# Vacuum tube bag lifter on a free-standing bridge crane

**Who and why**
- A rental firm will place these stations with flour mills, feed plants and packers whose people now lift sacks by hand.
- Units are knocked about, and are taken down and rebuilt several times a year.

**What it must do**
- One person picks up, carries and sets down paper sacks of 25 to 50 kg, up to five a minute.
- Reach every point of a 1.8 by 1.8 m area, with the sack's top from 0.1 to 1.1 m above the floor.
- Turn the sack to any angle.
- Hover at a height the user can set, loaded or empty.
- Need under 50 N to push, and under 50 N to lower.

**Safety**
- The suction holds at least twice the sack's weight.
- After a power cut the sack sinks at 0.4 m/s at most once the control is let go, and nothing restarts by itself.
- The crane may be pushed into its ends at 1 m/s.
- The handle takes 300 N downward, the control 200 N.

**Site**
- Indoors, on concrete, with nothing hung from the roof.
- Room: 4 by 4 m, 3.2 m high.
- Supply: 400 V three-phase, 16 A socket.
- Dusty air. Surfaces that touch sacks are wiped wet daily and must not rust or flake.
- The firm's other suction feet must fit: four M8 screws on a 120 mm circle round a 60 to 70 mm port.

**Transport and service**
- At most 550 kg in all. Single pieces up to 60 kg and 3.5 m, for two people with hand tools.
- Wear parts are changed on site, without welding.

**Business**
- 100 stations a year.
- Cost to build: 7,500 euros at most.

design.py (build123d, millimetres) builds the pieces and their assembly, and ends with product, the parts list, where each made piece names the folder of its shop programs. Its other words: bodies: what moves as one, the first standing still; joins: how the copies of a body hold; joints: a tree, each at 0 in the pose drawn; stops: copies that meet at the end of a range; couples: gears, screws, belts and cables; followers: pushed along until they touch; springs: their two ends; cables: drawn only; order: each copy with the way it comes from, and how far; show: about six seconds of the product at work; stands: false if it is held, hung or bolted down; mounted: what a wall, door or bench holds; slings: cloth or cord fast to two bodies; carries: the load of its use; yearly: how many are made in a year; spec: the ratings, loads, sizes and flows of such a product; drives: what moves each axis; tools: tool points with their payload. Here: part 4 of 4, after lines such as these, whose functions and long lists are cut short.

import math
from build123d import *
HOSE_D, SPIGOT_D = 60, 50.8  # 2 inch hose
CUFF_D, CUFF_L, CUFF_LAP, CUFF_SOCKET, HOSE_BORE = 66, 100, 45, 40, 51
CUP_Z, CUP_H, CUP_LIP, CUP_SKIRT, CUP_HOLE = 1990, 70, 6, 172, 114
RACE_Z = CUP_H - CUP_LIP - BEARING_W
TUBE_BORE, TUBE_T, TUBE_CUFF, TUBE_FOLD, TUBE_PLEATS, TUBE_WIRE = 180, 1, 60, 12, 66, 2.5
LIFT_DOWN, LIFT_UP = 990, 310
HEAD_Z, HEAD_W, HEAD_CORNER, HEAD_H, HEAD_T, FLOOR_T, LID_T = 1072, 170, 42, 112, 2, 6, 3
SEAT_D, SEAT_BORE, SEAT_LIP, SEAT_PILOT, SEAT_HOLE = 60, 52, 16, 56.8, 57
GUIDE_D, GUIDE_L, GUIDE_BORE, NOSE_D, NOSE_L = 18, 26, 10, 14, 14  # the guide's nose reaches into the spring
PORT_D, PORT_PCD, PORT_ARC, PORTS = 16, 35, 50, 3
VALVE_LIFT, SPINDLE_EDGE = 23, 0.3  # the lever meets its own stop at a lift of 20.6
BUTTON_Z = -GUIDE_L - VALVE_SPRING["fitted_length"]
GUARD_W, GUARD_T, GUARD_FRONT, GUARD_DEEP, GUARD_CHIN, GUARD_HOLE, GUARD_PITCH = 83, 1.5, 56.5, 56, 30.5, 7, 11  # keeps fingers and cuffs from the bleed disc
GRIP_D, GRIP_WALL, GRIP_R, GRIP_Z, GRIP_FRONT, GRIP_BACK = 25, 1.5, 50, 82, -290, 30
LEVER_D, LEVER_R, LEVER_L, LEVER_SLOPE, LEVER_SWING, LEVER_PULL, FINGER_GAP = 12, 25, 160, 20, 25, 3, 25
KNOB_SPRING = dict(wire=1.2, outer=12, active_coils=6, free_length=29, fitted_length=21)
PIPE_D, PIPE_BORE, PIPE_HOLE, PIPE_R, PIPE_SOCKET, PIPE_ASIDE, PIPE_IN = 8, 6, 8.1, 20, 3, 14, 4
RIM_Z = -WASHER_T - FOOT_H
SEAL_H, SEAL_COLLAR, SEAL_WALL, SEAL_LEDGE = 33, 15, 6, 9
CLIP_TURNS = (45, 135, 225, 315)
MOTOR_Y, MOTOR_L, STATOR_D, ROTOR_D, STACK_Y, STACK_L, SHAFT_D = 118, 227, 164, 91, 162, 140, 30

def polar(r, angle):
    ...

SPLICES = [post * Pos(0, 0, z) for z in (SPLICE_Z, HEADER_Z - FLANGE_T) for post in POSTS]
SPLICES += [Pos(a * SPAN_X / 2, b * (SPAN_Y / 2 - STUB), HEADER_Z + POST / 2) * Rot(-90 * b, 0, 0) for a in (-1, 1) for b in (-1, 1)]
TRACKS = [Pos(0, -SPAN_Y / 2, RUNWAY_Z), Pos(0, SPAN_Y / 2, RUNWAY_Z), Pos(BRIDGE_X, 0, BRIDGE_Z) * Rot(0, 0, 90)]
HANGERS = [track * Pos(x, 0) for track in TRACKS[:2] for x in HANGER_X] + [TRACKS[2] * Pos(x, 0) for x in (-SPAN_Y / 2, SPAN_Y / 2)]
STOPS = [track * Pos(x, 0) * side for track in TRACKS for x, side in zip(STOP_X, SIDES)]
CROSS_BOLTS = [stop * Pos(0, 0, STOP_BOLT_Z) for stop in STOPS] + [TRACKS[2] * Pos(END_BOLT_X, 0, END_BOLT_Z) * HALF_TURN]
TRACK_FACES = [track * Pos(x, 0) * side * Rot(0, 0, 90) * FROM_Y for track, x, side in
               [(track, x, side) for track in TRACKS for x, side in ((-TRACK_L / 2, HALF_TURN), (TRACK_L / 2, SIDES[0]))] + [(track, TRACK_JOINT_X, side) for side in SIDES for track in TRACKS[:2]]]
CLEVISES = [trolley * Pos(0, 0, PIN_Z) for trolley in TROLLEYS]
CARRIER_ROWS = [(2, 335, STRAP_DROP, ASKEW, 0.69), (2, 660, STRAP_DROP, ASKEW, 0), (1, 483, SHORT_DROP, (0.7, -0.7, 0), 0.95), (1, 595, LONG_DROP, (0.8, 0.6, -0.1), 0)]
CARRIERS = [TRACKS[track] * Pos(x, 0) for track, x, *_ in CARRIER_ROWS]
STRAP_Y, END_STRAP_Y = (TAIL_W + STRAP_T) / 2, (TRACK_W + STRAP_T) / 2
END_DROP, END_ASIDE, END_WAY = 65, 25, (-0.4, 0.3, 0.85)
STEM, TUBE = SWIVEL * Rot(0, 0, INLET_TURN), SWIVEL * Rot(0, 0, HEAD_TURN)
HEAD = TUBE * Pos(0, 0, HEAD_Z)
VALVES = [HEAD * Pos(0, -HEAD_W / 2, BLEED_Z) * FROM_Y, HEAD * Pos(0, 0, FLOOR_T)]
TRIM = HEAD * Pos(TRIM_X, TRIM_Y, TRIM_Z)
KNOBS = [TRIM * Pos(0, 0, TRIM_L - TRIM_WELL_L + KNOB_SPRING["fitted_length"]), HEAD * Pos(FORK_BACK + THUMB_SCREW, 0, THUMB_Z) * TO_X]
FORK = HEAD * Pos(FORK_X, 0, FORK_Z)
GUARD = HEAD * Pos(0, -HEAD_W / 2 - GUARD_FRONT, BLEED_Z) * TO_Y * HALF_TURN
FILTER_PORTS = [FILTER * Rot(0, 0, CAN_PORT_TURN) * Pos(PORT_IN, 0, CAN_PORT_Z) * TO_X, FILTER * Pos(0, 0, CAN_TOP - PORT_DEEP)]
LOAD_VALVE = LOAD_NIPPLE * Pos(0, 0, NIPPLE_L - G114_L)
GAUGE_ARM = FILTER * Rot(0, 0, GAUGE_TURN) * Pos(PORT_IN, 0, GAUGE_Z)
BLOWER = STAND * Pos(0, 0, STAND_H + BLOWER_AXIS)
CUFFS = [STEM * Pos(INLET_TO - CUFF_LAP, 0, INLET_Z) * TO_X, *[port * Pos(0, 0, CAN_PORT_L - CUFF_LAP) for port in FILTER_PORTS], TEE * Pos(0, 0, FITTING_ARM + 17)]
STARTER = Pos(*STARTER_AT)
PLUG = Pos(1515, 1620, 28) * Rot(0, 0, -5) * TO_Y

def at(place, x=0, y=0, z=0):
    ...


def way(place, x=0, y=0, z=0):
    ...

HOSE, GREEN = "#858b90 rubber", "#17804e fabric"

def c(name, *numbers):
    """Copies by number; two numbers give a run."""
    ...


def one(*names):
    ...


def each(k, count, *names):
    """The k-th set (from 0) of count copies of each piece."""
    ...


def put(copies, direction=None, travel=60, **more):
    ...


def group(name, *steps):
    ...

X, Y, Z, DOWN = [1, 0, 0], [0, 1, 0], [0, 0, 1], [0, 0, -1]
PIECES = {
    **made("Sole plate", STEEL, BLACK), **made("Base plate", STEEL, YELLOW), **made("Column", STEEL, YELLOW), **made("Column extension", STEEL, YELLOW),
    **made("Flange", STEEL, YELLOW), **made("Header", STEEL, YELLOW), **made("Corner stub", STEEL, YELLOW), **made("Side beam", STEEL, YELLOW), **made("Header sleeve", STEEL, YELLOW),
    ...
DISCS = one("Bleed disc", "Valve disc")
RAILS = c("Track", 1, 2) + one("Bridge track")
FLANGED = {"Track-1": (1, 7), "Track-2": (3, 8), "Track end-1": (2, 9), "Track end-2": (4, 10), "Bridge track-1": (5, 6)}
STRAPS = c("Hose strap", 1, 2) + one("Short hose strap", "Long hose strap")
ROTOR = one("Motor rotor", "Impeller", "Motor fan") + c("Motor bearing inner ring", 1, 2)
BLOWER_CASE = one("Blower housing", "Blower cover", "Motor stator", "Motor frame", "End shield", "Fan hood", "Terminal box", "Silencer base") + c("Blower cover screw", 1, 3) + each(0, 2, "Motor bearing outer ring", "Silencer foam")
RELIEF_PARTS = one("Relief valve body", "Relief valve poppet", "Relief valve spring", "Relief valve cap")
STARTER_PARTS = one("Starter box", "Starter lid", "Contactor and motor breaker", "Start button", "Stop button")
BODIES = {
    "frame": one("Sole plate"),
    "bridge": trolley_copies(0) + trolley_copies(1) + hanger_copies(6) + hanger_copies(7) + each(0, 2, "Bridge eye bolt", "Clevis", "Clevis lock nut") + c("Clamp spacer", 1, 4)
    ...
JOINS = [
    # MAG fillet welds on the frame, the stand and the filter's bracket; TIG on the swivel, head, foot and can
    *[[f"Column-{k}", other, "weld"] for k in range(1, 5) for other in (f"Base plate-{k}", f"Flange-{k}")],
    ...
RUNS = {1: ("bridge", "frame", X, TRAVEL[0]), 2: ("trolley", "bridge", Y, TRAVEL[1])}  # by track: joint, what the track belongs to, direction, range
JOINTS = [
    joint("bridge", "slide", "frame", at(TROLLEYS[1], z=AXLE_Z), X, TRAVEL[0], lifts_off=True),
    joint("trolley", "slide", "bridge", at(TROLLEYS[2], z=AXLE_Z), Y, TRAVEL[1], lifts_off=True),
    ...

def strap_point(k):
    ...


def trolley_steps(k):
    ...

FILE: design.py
def hanger_steps(k):
    back, front = way(HANGERS[k], y=1), way(HANGERS[k], y=-1)
    if k < 6:
        eye = [group(f"eye {k + 1}", put(each(k, 1, "Runway eye bolt")), put(c("Eye bush", 2 * k + 1), back, 20), put(c("Eye bush", 2 * k + 2), front, 20)), put([f"@eye {k + 1}"], Z)]
    else:
        eye = [put(each(k - 6, 2, "Clamp spacer"), Z), put(each(k - 6, 1, "Bridge eye bolt"), Z)]
    return [put(c("Track clamp", 2 * k + 1), back), put(c("Track clamp", 2 * k + 2), front), put(each(k, 2, "Clamp sleeve"), Z, 80), put(each(k, 2, "Clamp bolt"), front, 100),
            put(each(k, 2, "Clamp nut"), back, 30), *eye, put(each(k, 1, "Hanger bolt"), front, 110), put(each(k, 1, "Hanger nut"), back, 30)]


def flanged(length):
    return group(length, put([length]), *[put(c("Track flange", n), way(TRACK_FACES[n - 1], z=1), 20) for n in FLANGED[length]])


def flange_bolts(n):
    return [put(each(n, 3, "Track bolt"), way(TRACK_FACES[n], z=-1), 30), put(each(n, 3, "Track nut"), way(TRACK_FACES[n], z=1), 20)]


def track_steps(k):
    """Trolley, carriers, stops and hangers go on while the track lies on trestles."""
    track, carriers = TRACKS[k], [n for n, row in enumerate(CARRIER_ROWS) if row[0] == k]
    steps = [put([f"@{RAILS[k]}"]), put([f"@trolley {k + 1}"], way(track, -1), 1800)]
    for n in carriers:
        steps += [put(each(n, 1, "Hose carrier"), way(track, 1), 1100), put([STRAPS[n]], DOWN), put(each(n, 1, "Strap bolt"), way(CARRIERS[n], y=1), 40), put(each(n, 1, "Strap nut"), way(CARRIERS[n], y=-1), 20)]
    if k < 2:
        steps += [put([f"@Track end-{k + 1}"], X, 40), *flange_bolts(6 + k)]
    for n in (2 * k, 2 * k + 1):
        steps += [put([f"@stop {n + 1}"], way(STOPS[n], -1), 400), *[put(one("Stop sleeve"), Y, 50)] * (n == 5), put(each(n, 1, "Track cap"), way(TRACK_FACES[n], z=1), 20), *flange_bolts(n),
                  put(each(n, 1, "Stop screw, thread lock"), Z, 20), put(each(n, 1, "Stop bolt"), way(STOPS[n], y=-1), 90), put(each(n, 1, "Stop nut"), way(STOPS[n], y=1), 25)]
    if k < 2:
        steps += [step for n in range(3 * k, 3 * k + 3) for step in hanger_steps(n)] + [put(each(k, 3, "Levelling nut"), Z, 190)]
    else:
        steps += [put(one("End hose strap"), DOWN), put(c("Stop bolt", 7), way(CROSS_BOLTS[6], y=-1), 90), put(c("Stop nut", 7), way(CROSS_BOLTS[6], y=1), 25)]
        steps += hanger_steps(6) + hanger_steps(7) + [put(c("Clevis lock nut", 1, 2), Z, 40), put(c("Clevis", 1, 2), Z, 40)]
    return group(f"track {k + 1}", *steps)


def pin_steps(k):
    return [put(each(k, 1, name), path=[way(CLEVISES[k], y=out), [500, 0, 0]]) for name, out in (("Clevis bolt", -80), ("Clevis nut", 80))] if k < 2 else [
        put(c("Clevis bolt", 3), X, 300), put(c("Clevis nut", 3), [-1, 0, 0], 300)]


def cuff_steps(k):
    return [group(f"cuff {k + 1}", put(each(k, 1, "Hose cuff")), put(each(k, 1, "Hose clip"), way(CUFFS[k], z=-1), 30)), put([f"@cuff {k + 1}"], way(CUFFS[k], z=1))]


RIGHT, LEFT, FRONT, BACK = way(HEAD, 1), way(HEAD, -1), way(HEAD, y=-1), way(HEAD, y=1)
ORDER = [
    put(c("Sole plate", 1, 4)),
    *[step for k in range(1, 5) for step in (
        group(f"column {k}", put(c("Base plate", k)), put(c("Column", k), Z), put(c("Flange", k), Z)), put([f"@column {k}"], Z),
        group(f"extension {k}", put(c("Flange", k + 12)), put(c("Column extension", k), Z), put(c("Flange", k + 4), Z)), put([f"@extension {k}"], Z))],
    put(c("Base screw", 1, 16), Z, 40), put(c("Flange bolt", 1, 16), DOWN, 45), put(c("Flange nut", 1, 16), Z, 25),
    *[step for k in (1, 2) for step in (
        group(f"header {k}", put(c("Header", k)), put(each(k - 1, 3, "Header sleeve"), Z, 120), put(c("Corner stub", k) + c("Corner stub", k + 2), Z, 110),
              put(c("Flange", k + 16) + c("Flange", k + 18), DOWN), put(c("Flange", k + 20) + c("Flange", k + 22), way(SPLICES[7 + k], z=-1))), put([f"@header {k}"], Z),
        group(f"side beam {k}", put(c("Side beam", k)), *[put(c("Flange", n + 1), way(SPLICES[n], z=1)) for n in (6 + 2 * k, 7 + 2 * k)]))],
    put(c("Flange bolt", 17, 32), DOWN, 45), put(c("Flange nut", 17, 32), Z, 25), put(["@side beam 1"], Z, 170), put(["@side beam 2"], Z, 170),
    *[step for n in range(8, 12) for step in (put(each(n, 4, "Flange bolt"), way(SPLICES[n], z=-1), 45), put(each(n, 4, "Flange nut"), way(SPLICES[n], z=1), 25))],
    *[group(f"stop {k}", put(c("Stop block", k)), put(c("Buffer", k), way(STOPS[k - 1], 1), 20)) for k in range(1, 7)],
    *[flanged(length) for length in FLANGED], *[trolley_steps(k) for k in range(3)], *[track_steps(k) for k in range(3)],
    put(["@track 1"], DOWN, 300), put(["@track 2"], DOWN, 300), put(c("Top nut", 1, 6), Z, 60),
    put(["@track 3"], DOWN, 100), *pin_steps(0), *pin_steps(1),
    group("cup", put(one("Top cup")), put(one("Swivel bearing outer ring", "Swivel bearing inner ring"), DOWN, 80), put(one("Bearing gasket"), DOWN), put(one("Bearing cover"), DOWN), put(c("Cover screw, thread lock", 1, 6), DOWN)),
    group("ring", put(one("Retaining ring")), put(one("Race seal"), Z, 10), put(one("Stem gasket"), Z, 10), put(one("Check flap"), Z, 10), put(one("Flap plate"), Z, 10)),
    group("swivel", put(one("Swivel stem")), put(one("Swivel inlet"), way(STEM, 1), 40), put(["@cup"], DOWN), put(["@ring"], DOWN), put(c("Ring screw, thread lock", 1, 6), DOWN)),
    *[group(f"valve {k + 1}", put([DISCS[k]]), put(each(k, 1, "Valve facing"), way(valve, z=-1), 20), put(each(k, 1, "Valve spindle"), way(valve, z=-1), 30), put(each(k, 1, "Disc nut"), way(valve, z=1), 20))
      for k, valve in enumerate(VALVES)],
    group("lever", put(c("Lever hub", 1, 2)), put(c("Pawl", 1), LEFT, 15), put(c("Pawl", 2), RIGHT, 15), put(one("Lever"), FRONT, 20), put(one("Lever tab"), LEFT, 20), put(one("Lever pad"), Z, 20)),
    group("fork", put(one("Fork bracket")), put(one("Lifting fork"), RIGHT, 80), put(one("Fork pin"), BACK, 90), put(c("Fork clip", 1), path=[way(FORK, -3), way(FORK, y=20)]),
          put(c("Fork clip", 2), path=[way(FORK, 3), way(FORK, y=-20)])),
    group("foot", put(one("Foot plate")), put(one("Foot rim"), DOWN), put(c("Foot rib", 1, 2), DOWN), put(one("Inner seal"), DOWN), put(one("Outer seal"), DOWN)),
    group("head", put(one("Head floor")), put(c("Valve seat", 2), Z), put(one("Head front wall"), Z), put(one("Head back wall"), Z, 110), put(c("Valve seat", 1), FRONT), put(one("Screw boss"), RIGHT, 20),
          put(one("Pivot boss"), FRONT, 30), put(c("Guard post", 1, 2), FRONT, 20), put(one("Head lid"), Z), put(one("Head collar"), Z), put(one("Trim pipe"), way(HEAD, *polar(1, 225)), 20),
          put(one("Trim valve body"), FRONT, 20), put(one("Grip"), FRONT, 130), put(c("Grip plug", 1, 2), BACK, 20), put(c("Pivot bush", 1), RIGHT, 20), put(c("Pivot bush", 2), LEFT, 20),
          put(["@fork"], path=[[0, 0, 25], way(HEAD, -20), [0, 0, 160]]), put(c("Bracket screw, thread lock", 1, 2), Z, 180), put(c("Knob spring", 2), RIGHT, 30), put(one("Empty height screw"), RIGHT, 80),
          put(["@valve 2"], Z, 250), put(c("Valve spring", 2), DOWN), put(c("Spindle button", 2), DOWN), put(c("Knob spring", 1), Z, 30), put(one("Loaded height knob"), Z, 70),
          put(["@lever"], path=[way(HEAD, y=-10), [0, 0, -120]]), put(one("Pivot pin"), RIGHT, 150), put(c("Pivot clip", 1, 2), Z, 20),
          put(["@valve 1"], path=[way(HEAD, y=-95), [0, 0, 160]]), put(c("Valve spring", 1), path=[way(HEAD, y=56), [0, 0, 130]]), put(c("Spindle button", 1), path=[way(HEAD, y=25), [0, 0, 130]]),
          put(one("Bleed guard"), path=[way(HEAD, y=-60), [0, 0, 120]]), put(c("Guard screw", 1, 2), FRONT, 20),
          put(one("Foot gasket"), DOWN, 80), put(c("Gasket washer", 1, 4), DOWN, 80), put(["@foot"], DOWN, 80), put(c("Screen spacer", 1, 4), DOWN, 80), put(one("Sack screen"), DOWN, 80),
          put(c("Foot screw, thread lock", 1, 4), DOWN, 90)),
    group("lifter", put(one("Lift tube", "Lift tube end")), put(c("Tube clamp", 1, 2), Z), put(c("Tube clamp", 3, 4), DOWN), put(["@swivel"], Z, 80), put(["@head"], DOWN, 80),
          put(c("Clamp cover", 1, 2), in_place="opened"), put(one("Tube sleeve", "Tube sleeve end"), in_place="threaded"), put(one("Top cord", "Draw cord"), in_place="tied"), put(one("Swivel hood"), in_place="tied")),
    put(["@lifter"], DOWN), *pin_steps(2),
    group("filter", put(one("Filter flange")), put(one("Filter shell"), Z), put(one("Filter cap"), Z), put(c("Filter port", 1), way(FILTER_PORTS[0], z=1), 30), put(c("Filter port", 2), Z),
          put(one("Load valve nipple"), way(LOAD_VALVE, z=1), 30), put(one("Load valve body", "Load valve wheel"), way(LOAD_VALVE, z=1), 30), put(one("Load valve silencer"), way(LOAD_VALVE, z=1), 30),
          put(one("Gauge arm"), way(GAUGE_ARM, 1), 30), put(one("Vacuum gauge"), Z, 40),
          put(c("Filter saddle", 1, 2), [0, -1, 0]), put(c("Filter bar", 1, 2), [0, -1, 0]), put(one("Filter gasket"), DOWN), put(one("Filter cartridge", "Cartridge cap"), DOWN, 200), put(one("Filter bowl"), DOWN, 120),
          *[put(c("Toggle clip", k + 1), [*polar(1, turn), 0], 20) for k, turn in enumerate(CLIP_TURNS)]),
    put(["@filter"], Y), put(c("Clamp bar", 1, 2), [0, -1, 0]), put(c("Bar bolt", 1, 4), [0, -1, 0], 140), *[put(c("Bar nut", k) + c("Bar nut", k + 2), path=[[0, 18, 0], [out, 0, 0]]) for k, out in ((1, -150), (2, 150))],
    group("stand", put(c("Stand rail", 1, 2)), put(c("Stand sleeve", 1, 4), Z), put(c("Stand tie", 1, 2), Z), put(c("Stand leg", 1, 4), DOWN)),
    group("blower", put(["@stand"]), put(BLOWER_CASE + ROTOR, Z, 100), put(c("Blower bolt", 1, 4), Z, 80), put(c("Blower nut", 1, 4), DOWN, 25),
          put(one("Outlet elbow"), Y), put(one("Outlet silencer"), [-1, 0, 0]), put(one("Inlet tee"), Y), put(one("Hose tail"), Z), put(RELIEF_PARTS, Y)),
    put(["@blower"], Y, 300), *[step for k in range(4) for step in cuff_steps(k)], put(one("Suction hose"), in_place="threaded"),
    put(STARTER_PARTS, X), put(one("Mains plug"), X, 200), put(one("Sack"), DOWN),
]

RATED_MBAR, PEAK_MBAR = 320, 380
TUBE_AREA = math.pi * (TUBE_BORE - TUBE_FOLD) ** 2 / 4  # at the middle of the folds: the least that the vacuum works on

def air(start, end, bore, valve=None, lift=0):
    """One stretch of the air's way, and the joint that opens it."""
    return {"of": "air", "bar": PEAK_MBAR / 1000, "in": start, "out": end, "bore": bore, **({"open": {valve: lift}, "shut": {valve: 0}} if valve else {})}


product = {
    "name": "Vacuum tube bag lifter on a free-standing bridge crane",
    "yearly": 100,
    "pieces": PIECES,
    "bodies": BODIES,
    "joins": JOINS,
    "joints": JOINTS,
    "stops": [{"joint": name, "at": span[n], "between": [f"Trolley blade-{track + 1}", f"Buffer-{2 * track + n + 1}"]} for track, (name, _, _, span) in RUNS.items() for n in (0, 1)]
    + [{"joint": "lever", "at": LEVER_SWING, "between": ["Pawl-1", "Head floor-1"]}, {"joint": "lever", "at": -LEVER_PULL, "between": ["Lever pad-1", "Trim valve body-1"]}],
    "couples": [{"follows": f"wheels {k + 1}", "drive": ("bridge", "trolley")[k // 4], "between": [f"Wheel-{2 * k + 1}", RAILS[k // 2]], "friction": True} for k in range(6)]
    + [{"follows": f"carrier {k + 1}", "drive": RUNS[track][0], "ratio": share, "cable": True} for k, (track, *_, share) in enumerate(CARRIER_ROWS) if share],
    "followers": [{"joint": "bleed valve", "between": ["Bleed disc-1", "Pawl-1"], "toward": -1}, {"joint": "fork", "between": ["Lifting fork-1", "Empty height screw-1"], "toward": -1}]
    + [{"joint": f"carrier {k}", "between": [f"Hose carrier-{k}", f"Hose carrier-{k - 1}"], "toward": -1} for k in (2, 4)],  # pushed on by the leading carrier, and drawn back by the hose
    "slings": [["Lift tube-1", "tube", "head"], ["Tube sleeve-1", "tube", "head"]],  # the sleeve is longer than the tube, so it is the tube that comes taut
    "springs": [{"copy": f"Valve spring-{k + 1}", "from": ["head", at(valve, z=-GUIDE_L)], "to": [body, at(valve, z=BUTTON_Z)]} for k, (valve, body) in enumerate(zip(VALVES, ("bleed valve", "balance valve")))]
    + [{"copy": f"Knob spring-{k + 1}", "from": ["head", at(knob, z=-KNOB_SPRING["fitted_length"])], "to": [body, at(knob)]} for k, (knob, body) in enumerate(zip(KNOBS, ("loaded height", "empty height")))],
    # The impeller sits on the motor's shaft. Bridge, trolley and swivel are moved by hand.
    # 50 kg and the 12 kg of head and tube hang at 235 to 275 mbar.
    "drives": [{"joint": "lift", "by": ["Lift tube-1", "Lift tube end-1"], "rated": round(TUBE_AREA * RATED_MBAR / 1e4), "peak": round(TUBE_AREA * PEAK_MBAR / 1e4), "speed": 700, "brake": False},
               {"joint": "impeller", "by": ["Motor stator-1", "Motor rotor-1"], "rated": 15.8, "peak": 40, "speed": 17400, "brake": False}],
    "tools": [{"on": "Outer seal-1", "at": at(HEAD, z=RIM_Z - SEAL_H), "payload_kg": 50}],
    # Supply: one rail, 400 V three-phase 50 Hz, 9.5 A, from the 16 A plug through the mains cable (4 x 1.5 mm2) to the starter.
    # Blower motor: motor circuit breaker (short circuit and overload) and contactor in the starter, motor cable (4 x 1.5 mm2) to the terminal box.
    # The earth core runs unbroken from the plug to the motor's own earth screw; no other metal carries a mains part.
    # The stop button lies in series with the contactor's coil, so the blower doesn't start again by itself. The head has no wire, sensor or board.
    # Hose from strap to strap: 1660, 1670 and 800 along the bridge, 560, 1450 and 1630 along the runway; each is 12% or more longer than its span at the stops.
    "cables": [
        {"d": HOSE_D, "finish": HOSE, "through": [
            ["trolley", at(CUFFS[0], z=CUFF_L - CUFF_SOCKET), way(CUFFS[0], z=1)], ["trolley", [275, 260, 2215], [0.28, 0.88, -0.38]], ["trolley", [310, 395, 2015], [-0.07, -0.15, -1]],
            ["carrier 1", [225, 110, 1840], [-0.3, -0.87, 0.38]], ["carrier 1", [180, 15, 1990], [-0.1, 0, 1]], strap_point(0),
            ["carrier 1", [170, 660, 2220], [0.26, 0.85, -0.45]], ["carrier 1", [260, 780, 1955], [0.15, -0.3, -0.94]], ["carrier 2", [220, 475, 1805], [-0.25, -0.88, 0.4]],
            ["carrier 2", [185, 370, 1990], [-0.06, 0.12, 1]], strap_point(1), ["carrier 2", [160, 1065, 2060], [-0.15, 1, 0]],
            ["bridge", at(CROSS_BOLTS[6], y=END_STRAP_Y + END_ASIDE, z=-END_DROP), way(CROSS_BOLTS[6], *END_WAY)], ["bridge", [295, 1340, 2475], [0.75, -0.44, 0.5]], strap_point(2),
            ["carrier 3", [615, 985, 2465], [0.8, -0.5, -0.35]], ["carrier 3", [795, 780, 2185], [-0.4, -0.38, -0.83]], ["carrier 3", [645, 745, 2090], [-1, 0.08, -0.1]],
            ["carrier 4", [430, 935, 2285], [0.1, 0.67, 0.74]], strap_point(3), ["carrier 4", [805, 1240, 2150], [0.5, 0.25, -0.85]],
            ["frame", [1005, 1455, 1815], [0.45, 0.6, -0.66]], ["frame", [1270, 1635, 1460], [0.6, -0.45, -0.66]], ["frame", at(CUFFS[1], z=CUFF_L - CUFF_SOCKET), way(CUFFS[1], z=-1)]]},
        {"d": 11, "finish": "black rubber", "through": [
            ["frame", at(BLOWER, 10, 230, STATOR_D / 2 + 48), X], ["frame", at(BLOWER, 100, 230, STATOR_D / 2 + 50), X], ["frame", [1645, 1560, 420], [0.6, -0.8, 0]],
            ["frame", [1720, 1300, 606], [0.15, -0.65, 0.75]], ["frame", [1755, 1050, 930], [0.05, -0.45, 0.9]], ["frame", at(STARTER, 70, 30, -140), Z], ["frame", at(STARTER, 70, 30, -63), Z]]},
        {"d": 11, "finish": "grey rubber", "through": [
            ["frame", at(STARTER, 70, -30, -63), DOWN], ["frame", at(STARTER, 70, -30, -140), DOWN], ["frame", [1750, 1100, 742], [-0.05, 0.45, -0.9]],
            ["frame", [1722, 1300, 330], [-0.1, 0.3, -0.95]], ["frame", [1610, 1500, 25], [-0.9, 0.35, -0.25]], ["frame", at(PLUG), way(PLUG, z=1)]]},
    ],
    "order": ORDER,
    "show": [
        {"move": {"bridge": 600, "trolley": 500, "swivel": 90, "balance valve": VALVE_LIFT, "check flap": 40, "impeller": 1440}, "seconds": 1.2},
        {"move": {"lever": 10, "lift": -570}, "seconds": 1},
        {"move": {"lever": LEVER_SWING}, "seconds": 0.2},
        {"move": {"lift": -510, "sack": 60, "balance valve": 4}, "seconds": 0.3},
        {"move": {"lever": 0, "lift": -200, "sack": 370}, "seconds": 0.6},
        {"move": {"lever": 12, "lift": -570, "sack": 0, "balance valve": VALVE_LIFT}, "seconds": 0.7},
        {"move": {"lever": -LEVER_PULL, "lift": 250, "impeller": 2880}, "seconds": 1.5},
        {"move": {"lever": 0, "bridge": -450, "trolley": -450, "swivel": -90}, "seconds": 1.3},
        {"move": {"bridge": 0, "trolley": 0, "swivel": 0, "lift": 0, "balance valve": 0, "check flap": 0}, "seconds": 0.8},
    ],
    "carries": [{"on": ["Foot plate-1"], "newtons": 500}],
    "stands": False,
    # The sole plates are anchored to the floor and the starter is screwed to the wall; the blower's stand only stands on the floor
    "mounted": c("Sole plate", 1, 4) + c("Stand leg", 1, 4) + one("Starter box"),
    "spec": {"grams": 475000, "volts": 400, "watts": 4800, "mates": [["Head floor-1", "PCD 120"], ["Silencer base-1", "G2"]],
             "work": [{"drive": "lift", "by": "fluid", "out": "lift", "travel": LIFT_DOWN + LIFT_UP, "newtons": 50, "rated": round(TUBE_AREA * RATED_MBAR / 1e4)},
                      {"drive": "lever", "by": "hand", "out": "bleed valve", "travel": 20, "newtons": round(math.pi * SEAT_D ** 2 / 4 * RATED_MBAR / 1e4)}],
             "loads": [{"on": "Grip-1", "newtons": 300, "way": DOWN, "at": at(HEAD, y=GRIP_FRONT, z=GRIP_Z)}, {"joint": "lever", "newtons": 200}],
             "flows": [air(at(VALVES[1], PORT_PCD / 2, 0, -FLOOR_T / 2), at(HEAD, 50, 50, HEAD_H - 10), PORT_D - 1, "balance valve", VALVE_LIFT),
                       air(at(VALVES[0], PORT_PCD / 2, 0, -FLOOR_T / 2), at(GUARD, GUARD_PITCH / 2, GUARD_PITCH / 2, -5), PIPE_BORE, "bleed valve", VALVE_LIFT),
                       {**air(at(TRIM, z=2), at(HEAD, -50, -50, HEAD_H - 10), PIPE_BORE - 1), "open": {"loaded height": -1080}, "shut": {"loaded height": 720}},
                       air(at(HEAD, z=HEAD_H), at(STEM, z=CUP_Z + RACE_Z / 2), HOSE_BORE),
                       air(at(STEM, z=CUP_Z + RACE_Z / 2), at(CUFFS[0], z=CUFF_LAP - 5), 20, "check flap", 45)]},
}
